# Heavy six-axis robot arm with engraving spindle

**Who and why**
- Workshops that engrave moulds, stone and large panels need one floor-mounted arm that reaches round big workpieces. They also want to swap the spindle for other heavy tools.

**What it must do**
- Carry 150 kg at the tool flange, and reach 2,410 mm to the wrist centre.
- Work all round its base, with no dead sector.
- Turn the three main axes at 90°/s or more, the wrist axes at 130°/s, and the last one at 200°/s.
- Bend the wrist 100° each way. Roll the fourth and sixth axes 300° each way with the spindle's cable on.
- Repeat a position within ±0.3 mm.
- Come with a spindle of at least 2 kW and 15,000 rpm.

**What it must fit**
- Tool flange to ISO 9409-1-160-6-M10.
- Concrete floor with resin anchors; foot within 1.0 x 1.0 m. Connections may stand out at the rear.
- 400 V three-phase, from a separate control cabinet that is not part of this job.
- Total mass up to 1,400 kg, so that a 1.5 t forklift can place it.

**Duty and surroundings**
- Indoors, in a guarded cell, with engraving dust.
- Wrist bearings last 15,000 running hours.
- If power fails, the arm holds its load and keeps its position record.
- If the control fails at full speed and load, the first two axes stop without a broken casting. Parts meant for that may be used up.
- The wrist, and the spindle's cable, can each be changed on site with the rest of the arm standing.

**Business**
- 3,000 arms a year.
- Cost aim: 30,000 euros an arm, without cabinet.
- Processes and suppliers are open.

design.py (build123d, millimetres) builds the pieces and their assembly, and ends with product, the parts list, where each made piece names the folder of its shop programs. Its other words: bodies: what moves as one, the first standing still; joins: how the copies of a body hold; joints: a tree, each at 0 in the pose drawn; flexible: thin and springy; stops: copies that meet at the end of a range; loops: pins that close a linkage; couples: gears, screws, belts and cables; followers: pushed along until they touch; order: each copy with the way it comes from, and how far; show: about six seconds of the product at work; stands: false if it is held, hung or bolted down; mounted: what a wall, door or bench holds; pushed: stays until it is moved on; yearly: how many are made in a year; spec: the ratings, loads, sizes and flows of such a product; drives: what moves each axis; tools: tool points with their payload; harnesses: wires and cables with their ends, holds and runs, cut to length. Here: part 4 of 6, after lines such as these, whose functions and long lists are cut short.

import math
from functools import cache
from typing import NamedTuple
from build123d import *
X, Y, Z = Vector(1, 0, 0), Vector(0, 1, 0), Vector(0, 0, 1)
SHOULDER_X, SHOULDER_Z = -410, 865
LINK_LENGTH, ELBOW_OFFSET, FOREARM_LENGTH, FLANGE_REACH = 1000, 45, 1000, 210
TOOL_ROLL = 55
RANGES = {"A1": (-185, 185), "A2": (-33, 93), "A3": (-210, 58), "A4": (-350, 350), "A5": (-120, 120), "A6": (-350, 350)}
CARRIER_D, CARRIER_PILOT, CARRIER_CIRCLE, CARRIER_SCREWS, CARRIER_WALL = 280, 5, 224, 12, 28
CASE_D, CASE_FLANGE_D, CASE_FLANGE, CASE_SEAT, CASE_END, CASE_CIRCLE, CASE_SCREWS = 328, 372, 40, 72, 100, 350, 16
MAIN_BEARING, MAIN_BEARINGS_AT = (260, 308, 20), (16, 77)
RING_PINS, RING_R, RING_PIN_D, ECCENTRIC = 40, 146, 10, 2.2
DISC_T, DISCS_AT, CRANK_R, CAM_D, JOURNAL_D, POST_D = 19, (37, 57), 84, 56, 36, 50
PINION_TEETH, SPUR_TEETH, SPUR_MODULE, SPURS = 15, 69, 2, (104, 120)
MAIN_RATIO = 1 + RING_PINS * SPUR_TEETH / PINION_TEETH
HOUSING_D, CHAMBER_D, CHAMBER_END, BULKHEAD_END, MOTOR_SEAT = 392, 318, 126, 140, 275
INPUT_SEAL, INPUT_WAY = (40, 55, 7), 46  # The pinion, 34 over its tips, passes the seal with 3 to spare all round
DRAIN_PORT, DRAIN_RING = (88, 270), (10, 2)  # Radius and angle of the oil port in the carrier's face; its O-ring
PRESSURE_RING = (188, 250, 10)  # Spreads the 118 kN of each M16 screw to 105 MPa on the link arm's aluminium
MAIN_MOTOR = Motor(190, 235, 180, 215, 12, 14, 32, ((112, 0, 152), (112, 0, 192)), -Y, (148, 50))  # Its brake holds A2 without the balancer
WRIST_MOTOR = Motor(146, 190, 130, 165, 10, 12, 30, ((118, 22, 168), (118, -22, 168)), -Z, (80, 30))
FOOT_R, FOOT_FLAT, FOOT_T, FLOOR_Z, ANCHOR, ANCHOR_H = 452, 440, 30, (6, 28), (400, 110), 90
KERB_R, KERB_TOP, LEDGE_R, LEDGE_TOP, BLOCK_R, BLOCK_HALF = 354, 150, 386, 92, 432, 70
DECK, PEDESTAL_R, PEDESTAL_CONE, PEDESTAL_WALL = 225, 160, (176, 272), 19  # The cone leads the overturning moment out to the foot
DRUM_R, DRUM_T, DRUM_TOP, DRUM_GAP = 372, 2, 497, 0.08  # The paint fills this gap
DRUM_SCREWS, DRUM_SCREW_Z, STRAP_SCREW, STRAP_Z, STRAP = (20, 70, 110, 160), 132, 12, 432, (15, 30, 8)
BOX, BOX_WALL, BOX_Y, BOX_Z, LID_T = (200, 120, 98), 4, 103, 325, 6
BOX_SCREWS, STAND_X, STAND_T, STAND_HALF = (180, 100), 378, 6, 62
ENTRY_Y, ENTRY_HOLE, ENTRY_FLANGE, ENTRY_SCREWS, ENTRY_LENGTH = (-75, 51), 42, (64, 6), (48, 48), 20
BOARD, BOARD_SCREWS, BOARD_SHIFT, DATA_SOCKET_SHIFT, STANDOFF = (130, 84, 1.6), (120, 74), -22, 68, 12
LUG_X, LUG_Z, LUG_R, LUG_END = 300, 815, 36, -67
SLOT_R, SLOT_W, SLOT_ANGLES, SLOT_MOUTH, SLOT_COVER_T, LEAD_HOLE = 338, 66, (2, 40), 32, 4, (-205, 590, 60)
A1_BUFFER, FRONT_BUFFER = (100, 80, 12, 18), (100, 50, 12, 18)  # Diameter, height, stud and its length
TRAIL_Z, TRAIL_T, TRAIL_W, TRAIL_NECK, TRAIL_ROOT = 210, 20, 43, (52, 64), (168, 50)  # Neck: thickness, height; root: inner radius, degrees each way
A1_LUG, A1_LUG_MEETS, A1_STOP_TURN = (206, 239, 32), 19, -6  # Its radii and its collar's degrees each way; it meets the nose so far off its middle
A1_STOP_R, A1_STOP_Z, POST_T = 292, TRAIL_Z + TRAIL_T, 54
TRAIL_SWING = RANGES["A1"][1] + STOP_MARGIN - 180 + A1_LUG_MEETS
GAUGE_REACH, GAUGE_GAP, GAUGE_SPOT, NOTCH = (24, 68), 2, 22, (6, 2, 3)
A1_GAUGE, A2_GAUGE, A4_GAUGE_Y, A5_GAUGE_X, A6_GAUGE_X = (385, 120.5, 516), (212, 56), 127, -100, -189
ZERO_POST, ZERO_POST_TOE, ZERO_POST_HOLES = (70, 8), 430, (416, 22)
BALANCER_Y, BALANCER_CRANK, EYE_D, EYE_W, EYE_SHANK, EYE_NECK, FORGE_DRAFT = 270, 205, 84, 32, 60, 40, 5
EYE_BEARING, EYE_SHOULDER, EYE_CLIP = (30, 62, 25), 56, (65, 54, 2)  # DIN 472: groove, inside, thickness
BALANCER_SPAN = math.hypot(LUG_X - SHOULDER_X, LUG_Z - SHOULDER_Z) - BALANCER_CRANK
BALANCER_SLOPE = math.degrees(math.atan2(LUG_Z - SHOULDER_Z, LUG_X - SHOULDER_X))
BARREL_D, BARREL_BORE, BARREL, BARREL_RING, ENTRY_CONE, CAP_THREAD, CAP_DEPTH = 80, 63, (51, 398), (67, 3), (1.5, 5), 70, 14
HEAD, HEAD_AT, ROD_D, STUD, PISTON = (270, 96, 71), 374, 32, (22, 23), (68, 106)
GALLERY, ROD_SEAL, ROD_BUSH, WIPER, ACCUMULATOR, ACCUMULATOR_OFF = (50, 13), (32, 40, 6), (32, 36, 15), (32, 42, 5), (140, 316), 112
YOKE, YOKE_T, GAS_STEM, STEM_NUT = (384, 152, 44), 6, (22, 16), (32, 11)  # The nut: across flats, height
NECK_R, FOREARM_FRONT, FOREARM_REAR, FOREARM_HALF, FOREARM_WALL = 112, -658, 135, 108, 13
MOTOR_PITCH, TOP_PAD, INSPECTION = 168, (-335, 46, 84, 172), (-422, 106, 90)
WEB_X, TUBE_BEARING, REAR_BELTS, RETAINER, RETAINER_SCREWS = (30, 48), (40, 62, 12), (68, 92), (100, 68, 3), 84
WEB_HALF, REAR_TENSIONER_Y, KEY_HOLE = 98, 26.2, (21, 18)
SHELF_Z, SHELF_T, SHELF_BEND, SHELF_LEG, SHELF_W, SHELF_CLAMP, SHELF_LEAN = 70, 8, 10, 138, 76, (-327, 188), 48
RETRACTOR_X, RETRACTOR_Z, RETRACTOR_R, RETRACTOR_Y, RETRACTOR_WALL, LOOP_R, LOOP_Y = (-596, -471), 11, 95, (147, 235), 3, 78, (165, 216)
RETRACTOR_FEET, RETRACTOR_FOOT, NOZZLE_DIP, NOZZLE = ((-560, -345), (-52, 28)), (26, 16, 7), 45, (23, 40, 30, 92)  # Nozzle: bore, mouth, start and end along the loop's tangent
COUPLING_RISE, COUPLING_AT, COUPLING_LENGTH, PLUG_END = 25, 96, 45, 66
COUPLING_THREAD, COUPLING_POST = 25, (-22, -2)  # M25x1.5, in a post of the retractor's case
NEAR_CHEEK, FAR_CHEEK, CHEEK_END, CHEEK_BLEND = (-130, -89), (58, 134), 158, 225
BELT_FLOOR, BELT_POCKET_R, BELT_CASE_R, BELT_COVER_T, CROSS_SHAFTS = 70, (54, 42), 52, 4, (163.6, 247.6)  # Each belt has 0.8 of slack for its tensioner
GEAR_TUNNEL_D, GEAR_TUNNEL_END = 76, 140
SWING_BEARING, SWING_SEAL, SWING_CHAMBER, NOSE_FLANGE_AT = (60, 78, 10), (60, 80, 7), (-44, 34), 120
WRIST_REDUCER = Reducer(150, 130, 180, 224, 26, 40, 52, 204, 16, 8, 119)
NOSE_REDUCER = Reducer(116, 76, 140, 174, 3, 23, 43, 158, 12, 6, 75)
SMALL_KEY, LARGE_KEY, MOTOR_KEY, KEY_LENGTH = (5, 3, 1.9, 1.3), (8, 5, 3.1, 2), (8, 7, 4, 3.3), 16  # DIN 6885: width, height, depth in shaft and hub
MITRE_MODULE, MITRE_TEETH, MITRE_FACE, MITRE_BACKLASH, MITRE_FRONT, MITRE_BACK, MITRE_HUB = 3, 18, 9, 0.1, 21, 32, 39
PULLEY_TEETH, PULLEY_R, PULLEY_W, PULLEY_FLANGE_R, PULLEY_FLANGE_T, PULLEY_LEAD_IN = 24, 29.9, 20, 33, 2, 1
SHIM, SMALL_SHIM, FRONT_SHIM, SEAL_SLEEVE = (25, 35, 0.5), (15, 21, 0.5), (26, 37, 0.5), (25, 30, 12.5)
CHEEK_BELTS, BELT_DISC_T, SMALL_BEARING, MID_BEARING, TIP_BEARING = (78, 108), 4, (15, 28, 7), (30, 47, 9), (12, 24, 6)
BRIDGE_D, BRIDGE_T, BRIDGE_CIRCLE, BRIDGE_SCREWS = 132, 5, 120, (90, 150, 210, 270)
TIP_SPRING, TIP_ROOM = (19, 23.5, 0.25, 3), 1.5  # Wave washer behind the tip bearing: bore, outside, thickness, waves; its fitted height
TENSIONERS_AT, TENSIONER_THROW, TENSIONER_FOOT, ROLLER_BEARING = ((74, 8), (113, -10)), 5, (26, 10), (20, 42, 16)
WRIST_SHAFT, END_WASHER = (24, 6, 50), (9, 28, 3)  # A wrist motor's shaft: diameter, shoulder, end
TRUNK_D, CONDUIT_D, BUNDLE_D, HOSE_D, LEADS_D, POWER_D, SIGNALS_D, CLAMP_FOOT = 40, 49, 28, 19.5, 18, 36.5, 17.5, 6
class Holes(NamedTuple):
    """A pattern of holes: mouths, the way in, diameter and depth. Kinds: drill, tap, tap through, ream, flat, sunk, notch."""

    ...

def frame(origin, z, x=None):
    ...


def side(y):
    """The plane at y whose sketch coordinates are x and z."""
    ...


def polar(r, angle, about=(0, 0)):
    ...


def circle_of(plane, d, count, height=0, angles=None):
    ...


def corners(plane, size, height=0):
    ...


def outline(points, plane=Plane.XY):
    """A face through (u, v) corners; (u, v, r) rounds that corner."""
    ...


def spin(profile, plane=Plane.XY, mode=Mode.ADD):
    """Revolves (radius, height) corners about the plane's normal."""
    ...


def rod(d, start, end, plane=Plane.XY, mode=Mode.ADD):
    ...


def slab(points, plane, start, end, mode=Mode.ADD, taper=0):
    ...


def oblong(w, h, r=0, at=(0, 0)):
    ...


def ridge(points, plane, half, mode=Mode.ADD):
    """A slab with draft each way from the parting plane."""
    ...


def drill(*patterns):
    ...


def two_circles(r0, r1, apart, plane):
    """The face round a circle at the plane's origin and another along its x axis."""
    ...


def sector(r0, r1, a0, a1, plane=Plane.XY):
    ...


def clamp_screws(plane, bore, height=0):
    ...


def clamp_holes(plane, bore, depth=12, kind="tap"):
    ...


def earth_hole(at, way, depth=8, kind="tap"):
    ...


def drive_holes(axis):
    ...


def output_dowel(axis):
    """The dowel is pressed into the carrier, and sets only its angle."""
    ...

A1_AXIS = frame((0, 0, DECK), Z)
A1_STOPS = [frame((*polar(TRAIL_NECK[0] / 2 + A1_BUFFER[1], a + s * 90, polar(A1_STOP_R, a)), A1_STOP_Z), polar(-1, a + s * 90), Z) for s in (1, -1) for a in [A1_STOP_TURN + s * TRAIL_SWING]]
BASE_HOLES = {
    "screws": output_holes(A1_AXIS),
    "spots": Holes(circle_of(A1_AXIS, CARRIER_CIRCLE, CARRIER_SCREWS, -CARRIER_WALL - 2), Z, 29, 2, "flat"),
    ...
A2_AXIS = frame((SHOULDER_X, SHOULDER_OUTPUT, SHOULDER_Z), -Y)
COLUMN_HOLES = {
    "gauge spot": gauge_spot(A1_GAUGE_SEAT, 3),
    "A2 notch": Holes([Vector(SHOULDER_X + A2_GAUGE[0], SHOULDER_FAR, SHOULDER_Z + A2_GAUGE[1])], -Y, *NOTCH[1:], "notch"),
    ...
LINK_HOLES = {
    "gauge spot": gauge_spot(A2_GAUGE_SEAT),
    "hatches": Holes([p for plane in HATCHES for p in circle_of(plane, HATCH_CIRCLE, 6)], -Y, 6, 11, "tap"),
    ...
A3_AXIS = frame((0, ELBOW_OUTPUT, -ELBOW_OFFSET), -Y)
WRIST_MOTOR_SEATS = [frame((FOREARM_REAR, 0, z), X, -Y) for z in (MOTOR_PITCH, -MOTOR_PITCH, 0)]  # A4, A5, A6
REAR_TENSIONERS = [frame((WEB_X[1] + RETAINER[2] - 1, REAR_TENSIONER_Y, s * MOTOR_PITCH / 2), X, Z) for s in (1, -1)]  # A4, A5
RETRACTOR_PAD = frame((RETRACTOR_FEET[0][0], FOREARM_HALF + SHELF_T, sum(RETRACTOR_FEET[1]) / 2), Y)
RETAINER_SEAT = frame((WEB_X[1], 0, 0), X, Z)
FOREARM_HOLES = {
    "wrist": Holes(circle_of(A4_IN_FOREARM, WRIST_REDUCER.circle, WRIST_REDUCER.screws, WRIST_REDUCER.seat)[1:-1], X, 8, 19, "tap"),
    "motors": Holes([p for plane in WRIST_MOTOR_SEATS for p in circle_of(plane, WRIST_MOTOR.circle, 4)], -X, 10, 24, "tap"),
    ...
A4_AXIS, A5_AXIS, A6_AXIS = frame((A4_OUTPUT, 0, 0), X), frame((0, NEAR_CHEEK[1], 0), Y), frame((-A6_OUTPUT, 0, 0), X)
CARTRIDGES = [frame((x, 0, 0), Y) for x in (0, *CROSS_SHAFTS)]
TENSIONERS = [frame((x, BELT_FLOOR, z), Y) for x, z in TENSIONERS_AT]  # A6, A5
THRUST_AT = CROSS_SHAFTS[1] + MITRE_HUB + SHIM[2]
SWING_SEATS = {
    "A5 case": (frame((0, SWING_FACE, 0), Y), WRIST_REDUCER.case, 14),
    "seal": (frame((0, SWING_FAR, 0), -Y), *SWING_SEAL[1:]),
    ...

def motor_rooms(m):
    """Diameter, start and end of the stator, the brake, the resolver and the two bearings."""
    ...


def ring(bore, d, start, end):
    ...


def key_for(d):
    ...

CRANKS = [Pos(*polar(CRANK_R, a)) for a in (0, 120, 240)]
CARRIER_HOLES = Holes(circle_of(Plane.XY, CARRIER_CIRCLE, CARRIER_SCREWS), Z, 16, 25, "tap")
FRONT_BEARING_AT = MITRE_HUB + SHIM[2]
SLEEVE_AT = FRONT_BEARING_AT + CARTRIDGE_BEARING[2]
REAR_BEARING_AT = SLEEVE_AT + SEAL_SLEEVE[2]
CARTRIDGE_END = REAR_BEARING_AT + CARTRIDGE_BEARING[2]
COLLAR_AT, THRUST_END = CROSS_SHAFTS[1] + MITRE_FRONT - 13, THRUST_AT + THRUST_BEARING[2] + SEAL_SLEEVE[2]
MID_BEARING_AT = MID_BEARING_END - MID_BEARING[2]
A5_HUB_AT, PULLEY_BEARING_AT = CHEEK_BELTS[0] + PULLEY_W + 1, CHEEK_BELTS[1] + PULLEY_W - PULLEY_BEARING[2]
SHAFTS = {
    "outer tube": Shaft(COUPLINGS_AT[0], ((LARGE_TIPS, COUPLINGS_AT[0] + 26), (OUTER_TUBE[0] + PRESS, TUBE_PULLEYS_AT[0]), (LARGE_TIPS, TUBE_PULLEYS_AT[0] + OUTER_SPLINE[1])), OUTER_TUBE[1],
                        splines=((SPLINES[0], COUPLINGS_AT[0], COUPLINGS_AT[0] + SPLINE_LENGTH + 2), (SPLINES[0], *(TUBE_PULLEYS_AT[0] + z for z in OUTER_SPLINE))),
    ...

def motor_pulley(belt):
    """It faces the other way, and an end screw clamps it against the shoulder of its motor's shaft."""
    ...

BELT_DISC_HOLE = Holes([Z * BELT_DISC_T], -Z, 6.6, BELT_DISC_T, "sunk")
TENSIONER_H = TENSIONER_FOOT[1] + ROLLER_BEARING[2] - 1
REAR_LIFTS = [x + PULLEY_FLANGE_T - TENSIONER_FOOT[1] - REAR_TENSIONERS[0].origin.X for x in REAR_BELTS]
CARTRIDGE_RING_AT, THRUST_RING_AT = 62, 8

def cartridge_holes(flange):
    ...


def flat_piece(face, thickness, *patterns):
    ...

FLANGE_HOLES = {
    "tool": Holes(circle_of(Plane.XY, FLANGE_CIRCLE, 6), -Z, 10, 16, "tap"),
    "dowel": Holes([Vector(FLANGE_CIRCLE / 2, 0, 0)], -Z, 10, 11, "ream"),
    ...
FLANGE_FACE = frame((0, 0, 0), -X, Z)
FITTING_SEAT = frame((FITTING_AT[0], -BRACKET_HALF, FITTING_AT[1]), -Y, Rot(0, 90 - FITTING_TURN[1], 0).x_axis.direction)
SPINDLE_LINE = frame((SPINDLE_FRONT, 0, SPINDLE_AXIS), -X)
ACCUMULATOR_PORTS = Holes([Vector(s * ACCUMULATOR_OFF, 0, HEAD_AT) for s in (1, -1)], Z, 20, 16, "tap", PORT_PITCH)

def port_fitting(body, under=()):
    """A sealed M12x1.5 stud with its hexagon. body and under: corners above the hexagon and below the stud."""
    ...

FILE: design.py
TRAIL_LAND, TRAIL_GATE_FLAT = PEDESTAL_CONE[0] + 2, 1.5 - PEDESTAL_R - TRAIL_W
TRAIL_TOOLING = Holes(circle_of(Plane.XY, 2 * TRAIL_LAND + 24, 0, TRAIL_T, (75, 150, 210, 285)), -Z, 6.6, TRAIL_T)


def trailing_casting(stock=0):
    """Parted at the buffers' height. The ring is twice as thick where the nose bends it."""
    outer, (thick, high), (inner, half), r = PEDESTAL_R + TRAIL_W, TRAIL_NECK, TRAIL_ROOT, A1_BUFFER[0] / 2
    bore, parting, tip = PEDESTAL_R + 0.2 - stock, Plane.XY.offset(TRAIL_T), A1_STOP_R + r
    with BuildPart() as part:
        nose = [(outer - 12, 2 - TRAIL_T), (outer + 4, 2 - TRAIL_T), (outer + 14, -high / 2), (A1_LUG[1] + 3, -high / 2), (A1_STOP_R - 25, -r, 20), (tip, -r, 40),
                (tip, r, 40), (A1_STOP_R - 25, r, 20), (A1_LUG[1] + 3, high / 2), (outer - 12, high / 2)]
        ridge(oblong(tip - outer + 11, thick, 6, ((tip + outer - 12) / 2, 0)), parting, r + 1)
        slab([(u, v + TRAIL_T, *round_off) for u, v, *round_off in nose], side(0), -thick, thick, Mode.INTERSECT)
        spin([(bore + stock / 4, -stock), (TRAIL_LAND - stock / 4, -stock), (TRAIL_LAND + 0.25, 1), (outer - 1, 1), (outer, TRAIL_T), (bore, TRAIL_T)])
        loft([sector(inner, outer, -half, half, parting), sector(inner + 1, outer - 1, 5 - half, half - 5, parting.offset(TRAIL_T))], ruled=True)
    return part.part


def make_trailing_stop():
    """A ring round the pedestal. The column's lug takes its nose along, either way, until that meets a buffer with its whole face"""
    with BuildPart() as part:
        add(trailing_casting())
        split(bisect_by=Plane.YZ.offset(TRAIL_GATE_FLAT))
        drill(TRAIL_TOOLING)
    return part.part


def gauge_cartridge(reach):
    """With its protective cap, and its sprung pin drawn in"""
    return port_fitting([(8, 20, 1.5)], [(0, -reach), (1.5, 1.5 - reach), (5, 1.5 - reach), (5, -10)])


ZERO_POST_BEND, ZERO_POST_TOP = 1.5 * ZERO_POST[1], A1_GAUGE[2] - GAUGE_REACH[0] - GAUGE_GAP - LEDGE_TOP
ZERO_POST_FIXINGS = [Holes([Vector(ZERO_POST_HOLES[0], s * ZERO_POST_HOLES[1]) for s in (1, -1)], Z, 9, ZERO_POST[1]), Holes([X * ZERO_POST_HOLES[0]], Z, 10, ZERO_POST[1], "ream")]


def zero_post_outline(bottom):
    half = [(ZERO_POST[0] / 2, bottom), (ZERO_POST[0] / 2, 60), (15, ZERO_POST_TOP, 4), (NOTCH[0] / 2, ZERO_POST_TOP)]
    return [*half, (0, ZERO_POST_TOP - NOTCH[0] / 2, 0.5), *((-p[0], *p[1:]) for p in half[::-1])]


def make_zero_post():
    """Carries the A1 notch up to the column's plate"""
    (width, t), x = ZERO_POST, A1_GAUGE[0] - ZERO_POST[1] / 2
    with BuildPart() as part:
        slab([(ZERO_POST_TOE, 0), (x, 0, ZERO_POST_BEND + t), (x, 30), (x + t, 30), (x + t, t, ZERO_POST_BEND), (ZERO_POST_TOE, t)], side(0), -width / 2, width / 2)
        slab(zero_post_outline(30), Plane.YZ, x, x + t)
        drill(*ZERO_POST_FIXINGS)
    return part.part


def make_drain_valve():
    """Takes a hose for the oil change; its taper thread seals without a seat"""
    return port_fitting([(7, 20), (5, 20), (5, 34, 1)])


# ---------------------------------------------------------------- Drum and connector boxes

DRUM_SEAM, DRUM_NOTCH = 0.1, 18
DRUM_FIXINGS = [*((a, DRUM_SCREW_Z) for a in DRUM_SCREWS), (STRAP_SCREW, STRAP_Z), (180 - STRAP_SCREW, STRAP_Z)]


def make_far_drum_half():
    r0, r1 = DRUM_R + DRUM_GAP, DRUM_R + DRUM_GAP + DRUM_T
    with BuildPart() as part:
        extrude(sector(r0, r1, DRUM_SEAM, 180 - DRUM_SEAM, Plane.XY.offset(LEDGE_TOP + 1)), DRUM_TOP - LEDGE_TOP - 1, dir=Z)
        extrude(sector(r0 - 5, r1 + 5, 0, DRUM_NOTCH, Plane.XY.offset(BOX_Z - 50)), 100, dir=Z, mode=Mode.SUBTRACT)
        drill(*(Holes([Vector(*polar(r0 - 1, a), z)], Vector(*polar(1, a)), 7, 5) for a, z in DRUM_FIXINGS))
    return part.part


def make_near_drum_half():
    half = mirror(make_far_drum_half(), Plane.XZ)
    with BuildPart() as part:
        add(half)
    return part.part


STRAP_HOLES = [Holes([Vector(*polar(DRUM_R, s * STRAP_SCREW))], -Vector(*polar(1, s * STRAP_SCREW)), 6, STRAP[2] + 1, "tap through") for s in (1, -1)]


def make_drum_strap():
    angle, height, thickness = STRAP
    with BuildPart() as part:
        extrude(sector(DRUM_R - thickness, DRUM_R, -angle, angle), height / 2, both=True)
        drill(*STRAP_HOLES)
    return part.part


BOX_SEATS = [frame((STAND_X + STAND_T, s * BOX_Y, BOX_Z), X) for s in (-1, 1)]  # Motor box, data box
LID_SEATS = [plane.offset(BOX[2]) for plane in BOX_SEATS]
STAND_HOLES = Holes([p for plane in BOX_SEATS for p in corners(plane, BOX_SCREWS)], -X, 6, STAND_T, "tap through")
ENTRY_SEATS = [frame((STAND_X, y, BOX_Z), -X) for y in ENTRY_Y]
ENTRY_HOLES = Holes([p for plane in ENTRY_SEATS for p in corners(plane, ENTRY_SCREWS)], X, 6, STAND_T, "tap through")
STAND_TOE, STAND_BEND, MOTOR_SOCKET_SHIFT, SOCKET_WINDOW, SOCKET_SCREWS = 436, 8, 28, (35, 82), (32, 103)  # Housing of size 16 B
HOOD_ENTRY, MOTOR_CABLE_D = frame((0, -80, 72), -Y), 26  # Mouth of the high hood's M40 gland
STAND_EARTH = earth_hole((STAND_X + STAND_T, -BOX_Y - 55, BOX_Z - 25), -X, STAND_T, "tap through")
BOX_EARTH = Holes([Vector(-70, -BOX[1] / 2, 62)], Y, 6.6, BOX_WALL)  # In the motor box's underside
LID_EARTH = earth_hole((-55, 25, 0), Z, LID_T, "tap through")


def stand_outline(bottom):
    wide, low, high = BOX_Y + BOX[0] / 2, BOX_Z - BOX[1] / 2, BOX_Z + BOX[1] / 2
    half = [(STAND_HALF, bottom), (STAND_HALF, low, 20), (wide, low, 6), (wide, high, 6)]
    return half + [(-p[0], *p[1:]) for p in half[::-1]]


def make_box_stand():
    x, z, t = STAND_X, LEDGE_TOP, STAND_T
    with BuildPart() as part:
        slab([(STAND_TOE, z), (x, z, STAND_BEND + t), (x, z + 30), (x + t, z + 30), (x + t, z + t, STAND_BEND), (STAND_TOE, z + t)], side(0), -STAND_HALF, STAND_HALF)
        slab(stand_outline(z + 30), Plane.YZ, x, x + t)
        drill(STAND_HOLES, STAND_EARTH, ENTRY_HOLES, Holes([plane.origin for plane in ENTRY_SEATS], X, ENTRY_HOLE, t), Holes(BASE_HOLES["stand"].at, Z, 9, t))
    return part.part


def cable_entry(bore):
    """A split gland that shuts a box's back, and grips and earths the cables' screens."""
    with BuildPart() as part:
        slab(oblong(ENTRY_FLANGE[0], ENTRY_FLANGE[0], 8), Plane.XY, 0, ENTRY_FLANGE[1])
        spin([(0, 0), (bore / 2 + 8, 0), (bore / 2 + 8, ENTRY_LENGTH, 3), (0, ENTRY_LENGTH)])
        drill(Holes([Vector()], Z, bore, ENTRY_LENGTH), Holes(corners(Plane.XY, ENTRY_SCREWS), Z, 6.6, ENTRY_FLANGE[1]))
    return part.part


def make_data_box():
    with BuildPart() as part:
        slab(oblong(*BOX[:2], 6), Plane.XY, 0, BOX[2])
        slab(oblong(BOX[0] - 2 * BOX_WALL, BOX[1] - 2 * BOX_WALL, 6 - BOX_WALL), Plane.XY, 0, BOX[2], Mode.SUBTRACT)
    return part.part


def make_connector_box():
    with BuildPart() as part:
        add(make_data_box())
        drill(BOX_EARTH)
    return part.part


def make_motor_box_lid():
    shape = outline(oblong(*BOX[:2], 6)) - outline(oblong(*SOCKET_WINDOW, 3, (MOTOR_SOCKET_SHIFT, 0)))
    return flat_piece(shape, LID_T, (corners(Plane.XY, BOX_SCREWS), 6.6), (corners(frame((MOTOR_SOCKET_SHIFT, 0, 0), Z), SOCKET_SCREWS), 4), (LID_EARTH.at, LID_EARTH.d))


def make_data_box_lid():
    socket, board = frame((DATA_SOCKET_SHIFT, 0, 0), Z), frame((BOARD_SHIFT, 0, 0), Z)
    return flat_piece(outline(oblong(*BOX[:2], 6)), LID_T, (corners(Plane.XY, BOX_SCREWS), 6.6), (corners(board, BOARD_SCREWS), 3.4), ([socket.origin], 20))


RESOLVER_PLUGS, DATA_HEADER = [(x, y) for x in (-44, -16) for y in (18, 0, -18)], (56, -2)
DATA_NETS = ("+24V", "GND", "BAT24V", "TXP", "TXN", "RXP", "RXN", "SCREEN")


def resolver_nets(axis):
    return "EXCP", "EXCN", f"SINP{axis}", f"SINN{axis}", f"COSP{axis}", f"COSN{axis}", f"TEMP{axis}", "GND", "SCREEN"


def make_resolver_board():
    return flat_piece(outline(oblong(*BOARD[:2])), BOARD[2], (corners(Plane.XY, BOARD_SCREWS), 3.2))


def make_standoff():
    with BuildPart() as part:
        slab([polar(3.2, a) for a in range(0, 360, 60)], Plane.XY, 0, STANDOFF)
        rod(3, 0, STANDOFF, mode=Mode.SUBTRACT)
    return part.part


def make_motor_socket():
    with BuildPart() as part:
        slab(oblong(43, 113, 4), Plane.XY, 0, 4)
        slab(oblong(43, 93, 5), Plane.XY, 4, 26)
        slab(oblong(34, 77, 3), Plane.XY, 26, 42)
        slab(oblong(SOCKET_WINDOW[0] - 1, SOCKET_WINDOW[1] - 1, 3), Plane.XY, -LID_T - 4, 0)
        drill(Holes(corners(Plane.XY, SOCKET_SCREWS), Z, 4.5, 4))
    return part.part


def make_motor_plug():
    with BuildPart() as part:
        slab(oblong(43, 93, 5), Plane.XY, 26, 102)
        fillet(part.edges().group_by(Axis.Z)[-1], 4)
        spin([(0, -50), (23, -50), (23, -8), (MOTOR_CABLE_D / 2 + 3, 0), (0, 0)], HOOD_ENTRY)
        slab([polar(28.9, a) for a in range(0, 360, 60)], HOOD_ENTRY, -26, -12)
        slab(oblong(34, 77, 3), Plane.XY, 26, 42, Mode.SUBTRACT)
    return part.part


def make_data_socket():
    with BuildPart() as part:
        spin([(0, -LID_T - 6), (10, -LID_T - 6), (10, 0), (14, 0), (14, 4), (11.5, 4), (11.5, 18), (0, 18)])
    return part.part


def make_data_plug():
    with BuildPart() as part:
        spin([(11.5, 6), (14, 6), (14, 28), (12.5, 28), (12.5, 58), (8, PLUG_END), (0, PLUG_END), (0, 18), (11.5, 18)])
    return part.part


def make_hose_coupling():
    with BuildPart() as part:
        spin([(0, -COUPLING_LENGTH), (8, -COUPLING_LENGTH), (BUNDLE_D / 2, 8 - COUPLING_LENGTH), (BUNDLE_D / 2, COUPLING_POST[0]),
              (COUPLING_THREAD / 2, COUPLING_POST[0]), (COUPLING_THREAD / 2, 4), (11.5, 4), (11.5, 18), (0, 18)])
    return part.part


def make_slot_cover():
    return flat_piece(outline(oblong(120, 52, 8)), SLOT_COVER_T, ([(48, 0), (-48, 0)], 6.6))


# ---------------------------------------------------------------- Conduit shelf and hose retractor

SHELF_SEAT = frame((*SHELF_CLAMP, SHELF_Z), Z, Vector(*polar(1, 90 + SHELF_LEAN)))
SHELF_HOLES = clamp_holes(SHELF_SEAT, CONDUIT_D, SHELF_T, "tap through")
SHELF_X = (SHELF_CLAMP[0] - SHELF_W / 2, SHELF_CLAMP[0] + SHELF_W / 2)


def loop_tangent(y, dip):
    """A plane on the rear bend of the hose's loop, which looks forward and so many degrees down."""
    (x, z), (u, v) = polar(LOOP_R, dip - 90, (RETRACTOR_X[1], RETRACTOR_Z)), polar(-1, dip)
    return frame((x, y, z), (u, 0, v), Y)

COUPLING_SEAT, NOZZLE_AXIS = loop_tangent(LOOP_Y[0], COUPLING_RISE).offset(-COUPLING_AT), loop_tangent(LOOP_Y[1], NOZZLE_DIP)


def shelf_outline(start):
    (front, back), end = SHELF_X, SHELF_CLAMP[1] + SHELF_W / 2 + 2
    return [(back, start), (back, end, 6), (back - 22, end, 6), (front, SHELF_CLAMP[1] - 20, 6), (front, start)]


def make_conduit_shelf():
    """Takes the conduit close beside the forearm, in the sector that the link arm never sweeps."""
    y, z, t, bent = FOREARM_HALF, SHELF_Z, SHELF_T, FOREARM_HALF + SHELF_T + SHELF_BEND + 2
    with BuildPart() as part:
        slab([(y, z - SHELF_LEG), (y, z, SHELF_BEND + t), (bent, z), (bent, z - t), (y + t, z - t, SHELF_BEND), (y + t, z - SHELF_LEG)], Plane.YZ, *SHELF_X)
        slab(shelf_outline(bent), Plane.XY, z - t, z)
        drill(Holes(FOREARM_HOLES["shelf"].at, Y, 9, t), SHELF_HOLES)
    return part.part


def racetrack(r, start, end, mode=Mode.ADD, edge=0):
    body = Solid.extrude(two_circles(r, r, RETRACTOR_X[1] - RETRACTOR_X[0], frame((RETRACTOR_X[0], start, RETRACTOR_Z), Y)), (end - start) * Y)
    add(body.fillet(edge, body.edges().group_by(Axis.Y)[0]) if edge else body, mode=mode)


def make_retractor_case():
    """The hose lies in two turns round its wall, from the plug to the nozzle, in which it slides."""
    (back, lid), wall, (foot_d, well_d, sole), (bore, mouth, start, end) = RETRACTOR_Y, RETRACTOR_WALL, RETRACTOR_FOOT, NOZZLE
    (_, rear), (low, high), height = *RETRACTOR_FEET, back - RETRACTOR_PAD.origin.Y
    ear, floor, half = foot_d / 2 + 3, LOOP_Y[0] - back - wall / 2, BUNDLE_D / 2 + 4
    with BuildPart() as part:
        racetrack(RETRACTOR_R, back, lid - wall, edge=16)
        slab([(RETRACTOR_X[1], low - ear), (rear + 2 * ear, low - ear, 12), (rear + 2 * ear, high + ear, 12), (RETRACTOR_X[1], high + ear)], side(back), -wall, wall)
        racetrack(RETRACTOR_R - wall, back + wall, lid, Mode.SUBTRACT, 24)
        for foot in (frame((x, RETRACTOR_PAD.origin.Y, z), Y) for x in RETRACTOR_FEET[0] for z in (low, high)):
            rod(foot_d, 0, height, foot)
            spin([(0, 0), (4.5, 0), (4.5, sole), (well_d / 2, sole), (well_d / 2, height + wall), (0, height + wall)], foot, Mode.SUBTRACT)
        # Tapped post for the coupling, and the way in for its plug
        slab([(-floor, -half), (half, -half, half - 2), (half, half, half - 2), (-floor, half)], COUPLING_SEAT, *COUPLING_POST)
        rod(COUPLING_THREAD, *COUPLING_POST, COUPLING_SEAT, Mode.SUBTRACT)
        rod(BUNDLE_D + 1, 0, COUPLING_AT, COUPLING_SEAT, Mode.SUBTRACT)
        spin([(0, start), (bore / 2 + 2, start), (bore / 2 + 2, end - 14, 20), (mouth / 2, end), (0, end)], NOZZLE_AXIS)
        spin([(0, start - 10), (bore / 2, start - 10), (bore / 2, end - 13, 22), (mouth / 2 - 2, end), (0, end)], NOZZLE_AXIS, Mode.SUBTRACT)
    return part.part


def make_retractor_lid():
    with BuildPart() as part:
        racetrack(RETRACTOR_R, RETRACTOR_Y[1] - RETRACTOR_WALL, RETRACTOR_Y[1])
        fillet(part.edges().group_by(Axis.Y)[-1], 2.5)
    return part.part


# ---------------------------------------------------------------- Standard parts

SCREWS = {"Case screw": (12, 55), "Carrier screw": (16, 50), "Link screw": (16, 60), "Main motor screw": (12, 35), "Wrist motor screw": (10, 30), "Wrist case screw": (8, 30), "A4 carrier screw": (8, 55), "Gear bolt": (8, 130),
          "Side cover screw": (8, 45), "Nose screw": (6, 25), "Flange screw": (8, 20), "Tool screw": (10, 25), "Weight bolt": (20, 90), "Bracket screw": (8, 20), "Shelf screw": (8, 25),
          "Clamp screw": (6, 16), "Cover screw": (6, 12), "Box screw": (6, 110), "Socket screw": (4, 10), "Board screw": (3, 8), "Standoff screw": (3, 10),
          "Pin bolt": (20, 90), "Pulley screw": (8, 20), "Earth screw": (6, 8), "Short tension screw": (6, 35), "Long tension screw": (6, 65),
          "A4 rear screw": (6, 50), "A5 rear screw": (6, 75), "Earth stud": (6, 16)}


def clamp_height(bore):
    return bore / 2 + CLAMP_FOOT


def harness_clamp(bore):
    with BuildPart() as part:
        slab(oblong(22, bore + 38, 5), Plane.XY, 0, CLAMP_FOOT)
        slab([(-bore / 2 - 5, 0), (bore / 2 + 5, 0), (bore / 2 + 5, bore + 11, bore / 2), (-bore / 2 - 5, bore + 11, bore / 2)], Plane.YZ, -11, 11)
        rod(bore, -11, 11, frame((0, 0, clamp_height(bore)), X), Mode.SUBTRACT)
        drill(Holes(clamp_screws(Plane.XY, bore), Z, 6.6, CLAMP_FOOT))
    return part.part


@cache
def cap_screw(d, length):
    head, key = {3: (5.5, 2.5), 4: (7, 3), 6: (10, 5), 8: (13, 6), 10: (16, 8), 12: (18, 10), 16: (24, 14), 20: (30, 17)}[d]
    with BuildPart() as part:
        rod(d, -length, 0)
        spin([(0, 0), (head / 2, 0), (head / 2, 0.9 * d), (head / 2 - 0.1 * d, d), (0, d)])
        slab([polar(key / 3**0.5, a) for a in range(0, 360, 60)], Plane.XY, 0.45 * d, d, Mode.SUBTRACT)
    return part.part


def make_drum_screw():
    with BuildPart() as part:
        spin([(0, -10), (3, -10), (3, 0), (5.25, 0), (5.25, 0.6), (4, 2.4), (2.4, 3.3), (0, 3.3)])
        slab([polar(2.3, a) for a in range(0, 360, 60)], Plane.XY, 1.2, 3.3, Mode.SUBTRACT)
    return part.part


def sunk_screw(d, length):
    with BuildPart() as part:
        spin([(0, -length), (d / 2, -length), (d / 2, -0.62 * d), (1.12 * d, 0), (0, 0)])
        slab([polar(0.37 * d, a) for a in range(0, 360, 60)], Plane.XY, -0.45 * d, 0, Mode.SUBTRACT)
    return part.part


def dowel(d, length):
    with BuildPart() as part:
        rod(d, 0, length)
        chamfer(part.edges().filter_by(GeomType.CIRCLE), d / 10)
    return part.part


def make_dowel():
    return dowel(10, 20)


def make_oil_plug():
    with BuildPart() as part:
        rod(12, -9, 1)
        slab([polar(3.46, a) for a in range(0, 360, 60)], Plane.XY, -4, 1, Mode.SUBTRACT)
    return part.part


CARRIER_WASHER_T, SEAL_WASHER_T, EARTH_WASHER, LUG_GAP = 2.5, 1, (6.4, 11, 0.7), 2


def make_carrier_washer():
    return ring(17, 28, 0, CARRIER_WASHER_T)


def make_pressure_ring():
    bore, d, t = PRESSURE_RING
    return flat_piece(Face(Wire.make_circle(d / 2)), t, ([(0, 0)], bore), (CARRIER_HOLES.at, 17.5))


def make_seal_washer():
    return ring(8.7, 14, 0, SEAL_WASHER_T)


def make_anchor_stud():
    """What stands above the floor of a threaded rod that is set in resin."""
    with BuildPart() as part:
        spin([(0, -ANCHOR_H), (12, -ANCHOR_H), (12, -0.6), (11.4, 0), (0, 0)])
    return part.part


def make_anchor_nut():
    with BuildPart() as part:
        slab([polar(20.8, a) for a in range(0, 360, 60)], Plane.XY, 0, 21.5)
        spin([(12, 0), (18, 0), (21, 2.3), (21, 19.2), (18, 21.5), (12, 21.5)], mode=Mode.INTERSECT)
    return part.part


def make_earth_nut():
    with BuildPart() as part:
        slab([polar(5.77, a) for a in range(0, 360, 60)], Plane.XY, 0, 5.2)
        rod(6, 0, 5.2, mode=Mode.SUBTRACT)
    return part.part


def make_anchor_washer():
    return ring(25, 44, 0, 4)


# ---------------------------------------------------------------- Where each copy sits, and with what it moves

PLACES, BODIES, JOINS, JOINTS, COUPLES = {}, {"base": []}, [], [], []

LINK = Pos(SHOULDER_X, 0, SHOULDER_Z)
FOREARM = LINK * Pos(0, 0, LINK_LENGTH + ELBOW_OFFSET)
WRIST = FOREARM * Pos(-FOREARM_LENGTH, 0, 0)
ROLLED = WRIST * Rot(TOOL_ROLL, 0, 0)
TOOL = ROLLED * Pos(-FLANGE_REACH, 0, 0)
BALANCER = Pos(LUG_X, BALANCER_Y, LUG_Z) * Rot(0, -90 - BALANCER_SLOPE, 0)
GROUND = Location()


def fit(name, body, *places):
    """Notes copies of a piece, and gives their names."""
    known = PLACES.setdefault(name, [])
    names = [f"{name}-{len(known) + k + 1}" for k in range(len(places))]
    known += places
    BODIES.setdefault(body, []).extend(names)
    return names


def point(place, p=(0, 0, 0)):
    return (place * Pos(p)).position


def way(place, v=Z):
    return point(place, v) - point(place)


def heads(place, holes, grip):
    """Places of the screws that go into these holes through a grip."""
    return [place * frame(p - holes.way * grip, -holes.way).location for p in holes.at]


def sunk_heads(place, holes, d):
    return heads(place, holes, 1.12 * d - 1.025 * holes.d)


def put(copies, source=None, travel=0):
    return {"put": copies, **({"from": source, "travel": travel} if travel else {})}


def led_in(copies, *moves):
    return {"put": copies, "path": list(moves)}


def sprung_in(copies):
    return {"put": copies, "in_place": "opened"}


def group(name, *steps):
    return {"group": name, "steps": list(steps)}


def join(copies, other, how):
    JOINS.extend([copy, other[0], how] for copy in copies)


def hinge(name, on, moves, place, **more):
    JOINTS.append({"name": name, "type": "hinge", "on": on, "moves": moves, "at": point(place), "axis": way(place), **({"range": RANGES[name]} if name in RANGES else {}), **more})


def couple(follows, drive, first, second, **more):
    COUPLES.append({"follows": follows, "drive": drive, "between": [first[0], second[0]], **more})


def servo(kind, body, rotor_body, place, rotor=None):
    """Housing, rotor and the rest of a servomotor."""
    rooms = motor_rooms(MAIN_MOTOR if kind == "Main" else WRIST_MOTOR)
    return [*fit(f"{kind} motor", body, place), *fit(rotor or f"{kind} rotor", rotor_body, place), *fit(f"{kind} stator", body, place), *fit(f"{kind} brake", body, place),
            *fit(f"{kind} resolver", body, place * Pos(Z=rooms["resolver"][1])), *fit(f"{kind} motor bearing", body, *(place * Pos(Z=z) for _, z, _ in rooms["bearings"]))]


def main_drive(axis, place, housing, case_body, carrier_body, sense, motor_turn):
    """Reducer, motor and fasteners of one main axis. sense: how the carrier turns in the case as the axis turns."""
    case, carrier, gear = fit("Reducer case", case_body, place), fit("Reducer carrier", carrier_body, place), fit("Input gear", f"{axis} rotor", place * Rot(Z=motor_turn))
    unit = case + carrier + fit("Main bearing", case_body, *(place * Pos(Z=z) for z in MAIN_BEARINGS_AT)) + fit("Output seal", case_body, place * Pos(Z=6.5)) + fit("Case O-ring", case_body, place * Pos(Z=84))
    unit += fit("Port O-ring", carrier_body, place * Pos(*polar(*DRAIN_PORT), 0.4 * DRAIN_RING[1]))
    hinge(f"{axis} rotor", case_body, f"{axis} rotor", place * Pos(Z=MOTOR_SEAT + 12))
    cranks, discs = [], []
    for k, crank in enumerate(CRANKS, 1):
        cranks += fit("Crankshaft", f"{axis} crank {k}", place * crank)
        hinge(f"{axis} crank {k}", carrier_body, f"{axis} crank {k}", place * crank * Pos(Z=25))
    for k, z in enumerate(DISCS_AT, 1):
        throw = Rot(Z=180 * (k - 1)) * Pos(ECCENTRIC, 0, z)
        discs += fit("Cycloid disc", f"{axis} disc {k}", place * throw)
        hinge(f"{axis} disc {k}", f"{axis} crank 1", f"{axis} disc {k}", place * CRANKS[0] * throw * Pos(Z=DISC_T / 2), range=sorted(sense * RING_PINS * a for a in RANGES[axis]))
        couple(f"{axis} disc {k}", axis, discs[-1:], case, ratio=sense * RING_PINS, unit=True)
    for k, crank in enumerate(cranks, 1):
        couple(f"{axis} crank {k}", f"{axis} disc 1", [crank], discs, ratio=-1, unit=True)
    couple(f"{axis} rotor", f"{axis} crank 1", gear, cranks, ratio=-MAIN_RATIO / RING_PINS, unit=True)
    motor = servo("Main", case_body, f"{axis} rotor", place * Pos(Z=MOTOR_SEAT) * Rot(Z=motor_turn))
    gear_end = place * Pos(Z=SPURS[0] - 1) * Rot(180, 0, 0)
    washer, bolt = fit("Seal washer", f"{axis} rotor", gear_end), fit("Gear bolt", f"{axis} rotor", gear_end * Pos(Z=SEAL_WASHER_T))
    seal = fit("Input seal", case_body, place * Pos(Z=CHAMBER_END + INPUT_SEAL[2]) * Rot(180, 0, 0))
    join(seal, housing, "press")
    if carrier_body == "base":
        under, screw, grip = fit("Carrier washer", carrier_body, *heads(place, CARRIER_HOLES, CARRIER_WALL)), "Carrier screw", CARRIER_WASHER_T
    else:
        under, screw, grip = fit("Pressure ring", carrier_body, place * Pos(Z=-CARRIER_WALL - PRESSURE_RING[2])), "Link screw", PRESSURE_RING[2]
    return {"reducer": unit + discs + cranks, "seal": seal, "motor": motor,
            "geared motor": group(f"{axis} motor", put(motor), put(gear, way(place, -Z), 70), put(washer, way(place, -Z), 10), put(bolt, way(place, -Z), 140)),
            "case screws": fit("Case screw", case_body, *heads(place, drive_holes(Plane.XY)["case"], CASE_SEAT - CASE_FLANGE)),
            "washers": under,
            "carrier screws": fit(screw, carrier_body, *heads(place, CARRIER_HOLES, CARRIER_WALL + grip)),
            "motor screws": fit("Main motor screw", case_body, *heads(place, drive_holes(Plane.XY)["motor"], MAIN_MOTOR.flange)),
            "dowel": pressed("Dowel", carrier_body, heads(place, output_dowel(Plane.XY), -10)[0], carrier)}


def clamped(name, body, place, bore):
    """Steps that fit a harness clamp and its two screws."""
    return [put(fit(name, body, place), way(place), 40), put(fit("Clamp screw", body, *heads(place, clamp_holes(Plane.XY, bore), CLAMP_FOOT)), way(place), 70)]


def screwed_in(name, body, place, seats, travel=25):
    return [put(fit(name, body, place * plane.location), way(place * plane.location), travel) for plane in seats]


def keys(name, body, place):
    s = SHAFTS[name]
    shaft, found = fit(name.capitalize(), body, place), []
    for z in s.keys:
        size = key_for(s.size_at(z))
        found += fit("Small key" if size is SMALL_KEY else "Large key", body, place * Pos(s.size_at(z) / 2 - size[2], 0, z))
    join(found, shaft, "press")  # Keyseats are P9
    return shaft, found[:1], found[1:]


def clipped(name, body, place, shaft):
    size, z = SHAFTS[name].clip
    copy = fit(f"Circlip {size}", body, place * Pos(Z=z))
    join(copy, shaft, "snap")
    return copy


def pressed(name, body, place, other):
    copy = fit(name, body, place)
    join(copy, other, "press")
    return copy


def bearing(name, place, shaft_body, shaft, housing_body, housing):
    return pressed(f"{name} inner ring", shaft_body, place, shaft) + pressed(f"{name} outer ring", housing_body, place, housing)


def shaft_seal(body, place, back, housing):
    """Its lip looks toward the gear."""
    return pressed("Shaft seal", body, place * Pos(Z=back) * Rot(180, 0, 0), housing)


def gear_cartridge(body, carried_by, place, shaft_name, name, flange, gear_name, neck=0):
    """A mitre gear on its shaft, built into a sealed cartridge on the bench and screwed into a housing."""
    out, housing = way(place), fit(name, carried_by, place)
    shaft, gear_key, pulley_key = keys(shaft_name, body, place)
    gear = pressed(gear_name, body, place, shaft)
    front, rear = (bearing("Cartridge bearing", place * Pos(Z=z), body, shaft, carried_by, housing) for z in (FRONT_BEARING_AT, REAR_BEARING_AT + neck))
    spacer = [pressed("Bearing spacer", body, place * Pos(Z=REAR_BEARING_AT), shaft)] if neck else []
    stack = [gear, fit("Shim", body, place * Pos(Z=MITRE_HUB)), [f"@{body} housing"], pressed("Seal sleeve", body, place * Pos(Z=SLEEVE_AT), shaft), *spacer, rear]
    inner = [put(pressed("Bore seal", body, place * Pos(Z=SHAFTS[shaft_name].start), shaft), -out, 20)] if SHAFTS[shaft_name].seats else []
    if SHAFTS[shaft_name].clip:
        stack += [fit("Shim", body, place * Pos(Z=CARTRIDGE_END)), clipped(shaft_name, body, place, shaft)]
    steps = [group(f"{body} housing", put(housing), put(shaft_seal(carried_by, place, REAR_BEARING_AT - 2, housing), -out, 40), put(front, -out, 20),
                   sprung_in(fit("Cartridge O-ring", carried_by, place * Pos(Z=CARTRIDGE_RING_AT)))),
             group(f"{body} cartridge", put(shaft), *inner, put(gear_key, way(place, X), 20), *(put(copy, out, 150) for copy in stack)),
             put([f"@{body} cartridge"], out, 170), put(fit("Cartridge screw", carried_by, *sunk_heads(place, cartridge_holes(flange), 4)), out, 80)]
    return {"housing": housing, "shaft": shaft, "gear": gear, "key": pulley_key, "steps": steps}


# Links and axes
base, column, link, forearm = fit("Base", "base", GROUND), fit("Column", "column", GROUND), fit("Link arm", "link", LINK), fit("Forearm", "forearm", FOREARM)
wrist, swing, flange = fit("Wrist body", "wrist", WRIST), fit("Swing housing", "swing", WRIST), fit("Tool flange", "flange", TOOL * FLANGE_FACE.location)
AXES = {"A1": A1_AXIS.location, "A2": A2_AXIS.location, "A3": FOREARM * A3_AXIS.location, "A4": WRIST * A4_AXIS.location, "A5": WRIST * A5_AXIS.location, "A6": WRIST * A6_AXIS.location}
CHAIN = ["base", "column", "link", "forearm", "wrist", "swing", "flange"]
for (axis_name, axis_place), inner_link, outer_link in zip(AXES.items(), CHAIN, CHAIN[1:]):
    hinge(axis_name, inner_link, outer_link, axis_place * Pos(Z=18))
a1 = main_drive("A1", AXES["A1"], column, "column", "base", -1, 90)
a2 = main_drive("A2", AXES["A2"], column, "column", "link", 1, 0)
a3 = main_drive("A3", AXES["A3"], forearm, "forearm", "link", -1, 90)

# Wrist reducers
a4 = fit("A4 case", "forearm", AXES["A4"]) + fit("A4 carrier", "wrist", AXES["A4"]) + fit("A4 eccentric", "A4 tube", AXES["A4"]) + fit("A4 rollers", "forearm", AXES["A4"])
a5 = fit("A5 case", "swing", AXES["A5"]) + fit("A5 carrier", "wrist", AXES["A5"]) + fit("A5 eccentric", "A5 input", AXES["A5"]) + fit("A5 rollers", "swing", AXES["A5"])
NOSE = WRIST * frame((0, 0, 0), -X).location
a6 = fit("A6 case", "swing", AXES["A6"]) + fit("A6 carrier", "flange", ROLLED * A6_AXIS.location) + fit("A6 eccentric", "A6 input", AXES["A6"]) + fit("A6 rollers", "swing", AXES["A6"])

# The A5 and A6 pinions in the wrist's neck. The A5 gear lies between two shims that always sum to 1 mm, so setting it leaves its tube where it is.
# The A6 shaft is located by the bearing in that tube's collar; the one at its tip slides in an H7 seat, and a wave washer pushes it the way the gear thrusts.
ALONG, BEHIND = WRIST * frame((0, 0, 0), X).location, FOREARM * frame((0, 0, 0), X).location
a6_pinion, inner_key, _ = keys("a6 pinion shaft", "A6 shaft", ALONG * Rot(Z=180))
inner_gear = pressed("Small mitre gear", "A6 shaft", ALONG * Pos(Z=CROSS_SHAFTS[0]) * Rot(Z=180), a6_pinion)
a5_pinion, middle_key, _ = keys("a5 pinion tube", "A5 tube", ALONG)
middle_gear = pressed("Large mitre gear", "A5 tube", ALONG * Pos(Z=CROSS_SHAFTS[1]), a5_pinion)
thrust_ring = fit("Thrust ring", "wrist", ALONG * Pos(Z=THRUST_AT))
TIP = ALONG * Pos(Z=GEAR_TUNNEL_END - TIP_BEARING[2])
pinion_steps = [
    group("A6 pinion", put(a6_pinion), put(fit("Small shim", "A6 shaft", ALONG * Pos(Z=CROSS_SHAFTS[0] + MITRE_HUB)), -X, 80), put(inner_key, -Y, 20), put(inner_gear, -X, 80),
          put(pressed("Tip bearing inner ring", "A6 shaft", TIP, a6_pinion) + fit("Tip bearing outer ring", "wrist", TIP), -X, 20)),
    group("thrust ring", put(thrust_ring), put(shaft_seal("wrist", ALONG, THRUST_END - 2, thrust_ring), X, 20),
          put(bearing("Thrust bearing", ALONG * Pos(Z=THRUST_AT), "A5 tube", a5_pinion, "wrist", thrust_ring), -X, 25), sprung_in(fit("Thrust O-ring", "wrist", ALONG * Pos(Z=THRUST_AT + THRUST_RING_AT)))),
    group("A5 pinion", put(a5_pinion), put(pressed("Bore seal", "A5 tube", ALONG * Pos(Z=COLLAR_AT + SMALL_BEARING[2] + 0.5), a5_pinion), -X, 20),
          put(bearing("Small bearing", ALONG * Pos(Z=COLLAR_AT), "A6 shaft", a6_pinion, "A5 tube", a5_pinion), -X, 20),
          put(fit("Front shim", "A5 tube", ALONG * Pos(Z=CROSS_SHAFTS[1] + MITRE_FRONT - FRONT_SHIM[2])), X, 100), put(middle_key, Y, 20), put(middle_gear, X, 100),
          put(fit("Shim", "A5 tube", ALONG * Pos(Z=THRUST_AT - SHIM[2])), X, 80), put(["@thrust ring"], X, 80), put(pressed("Seal sleeve", "A5 tube", ALONG * Pos(Z=THRUST_END - SEAL_SLEEVE[2]), a5_pinion), X, 60),
          put(fit("Shim", "A5 tube", ALONG * Pos(Z=THRUST_END)), X, 50), put(clipped("a5 pinion tube", "A5 tube", ALONG, a5_pinion), X, 50)),
    put(fit("Tip spring", "wrist", TIP * Pos(Z=-TIP_ROOM)), X, 190), put(["@A6 pinion"], X, 190), put(["@A5 pinion"], X, 140), put(clipped("a6 pinion shaft", "A6 shaft", ALONG, a6_pinion), X, 40)]

# Three concentric tubes in the forearm; the outer two go in from the rear with their bearings and pulleys
outer_tube, inner_tube = fit("Outer tube", "A4 tube", ALONG), fit("Inner tube", "A6 shaft", ALONG)
middle_tube, middle_rear_key, _ = keys("middle tube", "A5 tube", ALONG)
tube_pulleys = [pressed("Outer pulley", "A4 tube", BEHIND * Pos(Z=REAR_BELTS[0]), outer_tube), pressed("Middle pulley", "A5 tube", BEHIND * Pos(Z=REAR_BELTS[1]), middle_tube)]
tube_steps = [
    group("middle tube", put(middle_tube), put(clipped("middle tube", "A5 tube", ALONG, middle_tube), X, 50),
          put(bearing("Middle bearing", BEHIND * Pos(Z=REAR_BELTS[0] + MID_BEARING_AT), "A5 tube", middle_tube, "A4 tube", tube_pulleys[0]), X, 50), put(middle_rear_key, Y, 20), put(tube_pulleys[1], X, 40)),
    group("drive tubes", put(outer_tube), put(clipped("outer tube", "A4 tube", ALONG, outer_tube), X, 50),
          put(bearing("Tube bearing", BEHIND * Pos(Z=WEB_X[1] - TUBE_BEARING[2]), "A4 tube", outer_tube, "forearm", forearm), X, 50),
          put(fit("Bearing retainer", "forearm", FOREARM * RETAINER_SEAT.location), X, 40), put(tube_pulleys[0], X, 40), put(["@middle tube"], X, 780)),
    put(["@drive tubes"], X, 870), put(fit("Cover screw", "forearm", *heads(FOREARM, FOREARM_HOLES["retainer"], RETAINER[2])), X, 140), put(inner_tube, X, 850)]


def tensioner(body, carried_by, post, lift):
    """A third pulley of the same size, on an eccentric, that tensions a belt from inside. Gives the pulley and its group."""
    foot = post * Pos(-TENSIONER_THROW, 0, lift)
    journal = foot * Pos(Z=TENSIONER_FOOT[1])
    eccentric, pulley = fit("Tension eccentric", carried_by, foot), fit("Tension pulley", body, journal * Pos(Z=-PULLEY_FLANGE_T))
    hinge(body, carried_by, body, journal * Pos(Z=ROLLER_BEARING[2] / 2))
    return pulley, group(body, put(pulley), put(bearing("Roller bearing", journal, carried_by, eccentric, body, pulley), way(post, -Z), 25), put(eccentric, way(post, -Z), 25))


# Wrist motors and their two belts. The A4 and A5 motors go into slack belts and are screwed down. Each belt is then set to 300 N a strand,
# by its note, through the A6 motor's opening, which is shut last.
wrist_motors = [servo("Wrist", "forearm", body, FOREARM * plane.location, rotor) for body, plane, rotor in zip(("A4 rotor", "A5 rotor", "A6 shaft"), WRIST_MOTOR_SEATS, (None, None, "Splined rotor"))]
motor_pulleys, rear_belts, rear_rollers, motor_steps = [], [], [], []
wrist_motor_screws = [fit("Wrist motor screw", "forearm", *heads(FOREARM, FOREARM_HOLES["motors"], WRIST_MOTOR.flange)[k : k + 4]) for k in (0, 4, 8)]
for k, (axis_name, wrist_motor, motor_seat, belt_x) in enumerate(zip(("A4", "A5"), wrist_motors, WRIST_MOTOR_SEATS, REAR_BELTS)):
    body, pulley_place = f"{axis_name} rotor", FOREARM * motor_seat.offset(belt_x + PULLEY_W - FOREARM_REAR).location * Rot(180, 0, 0)
    washer_place = pulley_place * Pos(Z=motor_pulley(belt_x).bores[0][1])
    motor_pulleys.append(fit(f"{axis_name} motor pulley", body, pulley_place))
    rear_belts.append(fit("Motor belt", "forearm", BEHIND * Pos(0, -k * MOTOR_PITCH, belt_x - 1) * Rot(Z=90)))
    hinge(body, "forearm", body, FOREARM * motor_seat.offset(12).location)
    post, to_opening = FOREARM * REAR_TENSIONERS[k].location, Vector(0, -REAR_TENSIONER_Y, motor_seat.origin.Z / 2)
    roller, roller_group = tensioner(f"{axis_name} rear roller", "forearm", post, REAR_LIFTS[k])
    rear_rollers.append(roller)
    motor_steps += [put(fit(f"{axis_name} rear spacer", "forearm", post), X, 100), {"put": rear_belts[-1], "in_place": "threaded"},
                    roller_group, led_in([f"@{axis_name} rear roller"], X, to_opening, 130 * X),
                    put(fit(f"{axis_name} rear screw", "forearm", post * Pos(Z=REAR_LIFTS[k] + TENSIONER_H)), X, 120),
                    group(f"{axis_name} motor", put(wrist_motor), put(motor_pulleys[-1], -X, 70), put(fit("End washer", body, washer_place), -X, 20),
                          put(fit("Pulley screw", body, washer_place * Pos(Z=END_WASHER[2])), -X, 35)), put([f"@{axis_name} motor"], X, 130), put(wrist_motor_screws[k], X, 220)]

# Three gear cartridges in the far cheek: on the A5 pivot, then for A6 and A5 in the neck. Their gears are left-hand, and each meets a right-hand one.
# A fourth cartridge is in the nose.
cartridges = {}
for body, plane, shaft_name, belt_y in zip(("A6 idler", "A6 cross", "A5 cross"), CARTRIDGES, ("idler tube", "short cross shaft", "long cross shaft"), (CHEEK_BELTS[0], *CHEEK_BELTS)):
    across = WRIST * plane.location * Rot(Z=90)
    reach = belt_y - CHEEK_BELTS[0]
    built = cartridges[body] = gear_cartridge(body, "wrist", across, shaft_name, "Long cartridge" if reach else "Cartridge", BELT_FLOOR, "Left mitre gear", reach)
    built.update(pulley=pressed("Cross pulley", body, across * Pos(Z=belt_y), built["shaft"]), end=across * Pos(Z=belt_y + PULLEY_W))
    built["steps"] += [led_in(built["key"], -8 * Z, 70 * Y), put(built["pulley"], Y, 70)]
nose = gear_cartridge("A6 input", "swing", NOSE, "a6 shaft", "Nose cartridge", NOSE_FLANGE_AT, "Large mitre gear")
swing_bearing = bearing("Swing bearing", WRIST * SWING_SEATS["bearing"][0].location, "wrist", cartridges["A6 idler"]["housing"], "swing", swing)
PIVOT = WRIST * CARTRIDGES[0].location
a5_shaft, a5_key, _ = keys("a5 shaft", "A5 input", PIVOT)
a5_pulley = pressed("A5 pulley", "A5 input", PIVOT * Pos(Z=CHEEK_BELTS[1]), a5_shaft)
pulley_bearing = fit("Pulley bearing inner ring", "wrist", PIVOT * Pos(Z=PULLEY_BEARING_AT)) + pressed("Pulley bearing outer ring", "A5 input", PIVOT * Pos(Z=PULLEY_BEARING_AT), a5_pulley)
BRIDGE = PIVOT * Pos(Z=FAR_CHEEK[1] - BRIDGE_T)


def belt_keeper(body, place):
    return [put(fit("Belt disc", body, place), Y, 50), put(fit("Disc screw", body, *sunk_heads(place, BELT_DISC_HOLE, 6)), Y, 60)]


# Each cheek belt slides on from the side, is kept by a disc, and is tensioned from inside by a third pulley of the same size, on an eccentric
cheek_belts, rollers, belt_steps = {}, {}, {}
for axis_name, plane, belt_y, screw_name in zip(("A6", "A5"), TENSIONERS, CHEEK_BELTS, ("Short tension screw", "Long tension screw")):
    post, lift, body = WRIST * plane.location, belt_y - CHEEK_BELTS[0], f"{axis_name} roller"
    cheek_belts[axis_name] = fit(f"{axis_name} belt", "wrist", PIVOT * Pos(Z=belt_y))
    rollers[axis_name], roller_group = tensioner(body, "wrist", post, lift)
    belt_steps[axis_name] = [
        *([put(fit("Tension spacer", "wrist", post), Y, 80)] if lift else []),
        roller_group, put([f"@{body}"], Y, 80), put(fit(screw_name, "wrist", post * Pos(Z=lift + TENSIONER_H)), Y, 90),
        put(cheek_belts[axis_name], Y, 70), *belt_keeper(f"{axis_name} cross", cartridges[f"{axis_name} cross"]["end"])]

hinge("A4 tube", "forearm", "A4 tube", BEHIND * Pos(Z=WEB_X[1] - 6))
hinge("A5 tube", "wrist", "A5 tube", ALONG * Pos(Z=THRUST_AT + 6))
hinge("A6 shaft", "wrist", "A6 shaft", ALONG * Pos(Z=GEAR_TUNNEL_END - 3))
hinge("A5 input", "swing", "A5 input", AXES["A5"] * Pos(Z=10))
hinge("A6 input", "swing", "A6 input", NOSE * Pos(Z=FRONT_BEARING_AT + 6))
for body, carried_by, plane in zip(cartridges, ("swing", "wrist", "wrist"), CARTRIDGES):
    hinge(body, carried_by, body, WRIST * plane.offset(MITRE_HUB + 8).location)
couple("A4 tube", "A4", a4[2:], a4[1:], ratio=WRIST_REDUCER.ratio, unit=True)
couple("A4 rotor", "A4 tube", motor_pulleys[0], tube_pulleys[0], belt=rear_belts[0][0])
couple("A5 input", "A5", a5[2:], a5[1:], ratio=-WRIST_REDUCER.ratio, unit=True)
couple("A5 cross", "A5 input", cartridges["A5 cross"]["pulley"], a5_pulley, belt=cheek_belts["A5"][0])
couple("A5 tube", "A5 cross", middle_gear, cartridges["A5 cross"]["gear"], ratio=-1)
couple("A5 rotor", "A5 tube", motor_pulleys[1], tube_pulleys[1], belt=rear_belts[1][0])
couple("A6 input", "A6", a6[2:], a6[1:], ratio=NOSE_REDUCER.ratio, unit=True)
couple("A6 idler", "A6 input", cartridges["A6 idler"]["gear"], nose["gear"], ratio=-1)
couple("A6 cross", "A6 idler", cartridges["A6 cross"]["pulley"], cartridges["A6 idler"]["pulley"], belt=cheek_belts["A6"][0])
couple("A6 shaft", "A6 cross", inner_gear, cartridges["A6 cross"]["gear"], ratio=-1)
for axis_name, roller, pulley, rear_belt in zip(("A4", "A5"), rear_rollers, tube_pulleys, rear_belts):
    couple(f"{axis_name} rear roller", f"{axis_name} tube", roller, pulley, belt=rear_belt[0])
for axis_name, roller in rollers.items():
    couple(f"{axis_name} roller", f"{axis_name} cross", roller, cartridges[f"{axis_name} cross"]["pulley"], belt=cheek_belts[axis_name][0])

# Balancer
barrel, balancer_head, balancer_cap = (fit(name, "cylinder", BALANCER) for name in ("Balancer barrel", "Balancer head", "Balancer cap"))
piston_rod, piston = fit("Piston rod", "rod", BALANCER), fit("Piston", "rod", BALANCER)

CRANK_EYE = BALANCER * Pos(Z=BALANCER_SPAN) * Rot(0, 180, 0)
rod_end = fit("Rod end", "rod", CRANK_EYE)
accumulators, PULL = fit("Accumulator", "cylinder", *heads(BALANCER, ACCUMULATOR_PORTS, 0)), way(BALANCER)
yoke = fit("Accumulator yoke", "cylinder", BALANCER * Pos(Z=HEAD_AT - ACCUMULATOR[1] - YOKE_T))
stem_nuts = fit("Stem nut", "cylinder", *heads(BALANCER, ACCUMULATOR_PORTS, ACCUMULATOR[1] + YOKE_T))
hinge("balancer pivot", "column", "cylinder", BALANCER * Rot(90, 0, 0))
JOINTS.append({"name": "balancer stroke", "type": "slide", "on": "cylinder", "moves": "rod", "at": point(BALANCER, Z * PISTON[1]), "axis": way(BALANCER), "range": [BARREL[0] + CAP_DEPTH - PISTON[0], BARREL[1] - PISTON[1]]})


def eye_steps(eye, body, pin_body, place):
    """An eye takes its bearing and circlip. The inner ring is a push fit on its pin."""
    face = place * frame(-Y * EYE_BEARING[2] / 2, Y).location
    rings, clip = fit("Eye bearing inner ring", pin_body, face) + pressed("Eye bearing outer ring", body, face, eye), fit("Eye circlip", body, face * Pos(Z=EYE_BEARING[2]))
    join(clip, eye, "snap")
    return put(eye), put(rings, Y, 40), put(clip, Y, 30)


def on_pivots(name, height):
    return fit(name, "column", *heads(GROUND, COLUMN_HOLES["pivot"], height)) + fit(name, "link", *heads(LINK, LINK_HOLES["crank pin"], height))


# Stops
trailing_stop = fit("Trailing stop", "trailing stop", Pos(Z=TRAIL_Z + 0.05) * Rot(Z=A1_STOP_TURN))
hinge("trailing stop", "base", "trailing stop", Pos(Z=TRAIL_Z + TRAIL_T / 2), range=[-TRAIL_SWING, TRAIL_SWING])
a1_buffers = screwed_in("A1 buffer", "base", GROUND, A1_STOPS)

# Tool
back_plate, cradle = fit("Back plate", "flange", TOOL * FLANGE_FACE.location), fit("Cradle", "flange", TOOL)
join(cradle, back_plate, "weld")  # MIG fillets
FITTING = TOOL * FITTING_SEAT.location
COUPLING = FOREARM * COUPLING_SEAT.location
spindle = fit("Spindle", "flange", TOOL) + fit("Spindle shaft", "cutter", TOOL)
hinge("cutter", "flange", "cutter", TOOL * SPINDLE_LINE.location)
tool_dowel = pressed("Dowel", "flange", heads(TOOL * FLANGE_FACE.location, FLANGE_HOLES["dowel"], -10)[0], flange)
weight_dowels = [pressed("Dowel", "forearm", place, forearm)[0] for place in heads(FOREARM, FOREARM_HOLES["dowels"], -10)]

# Boxes
MOTOR_LID, DATA_LID = (plane.location for plane in LID_SEATS)
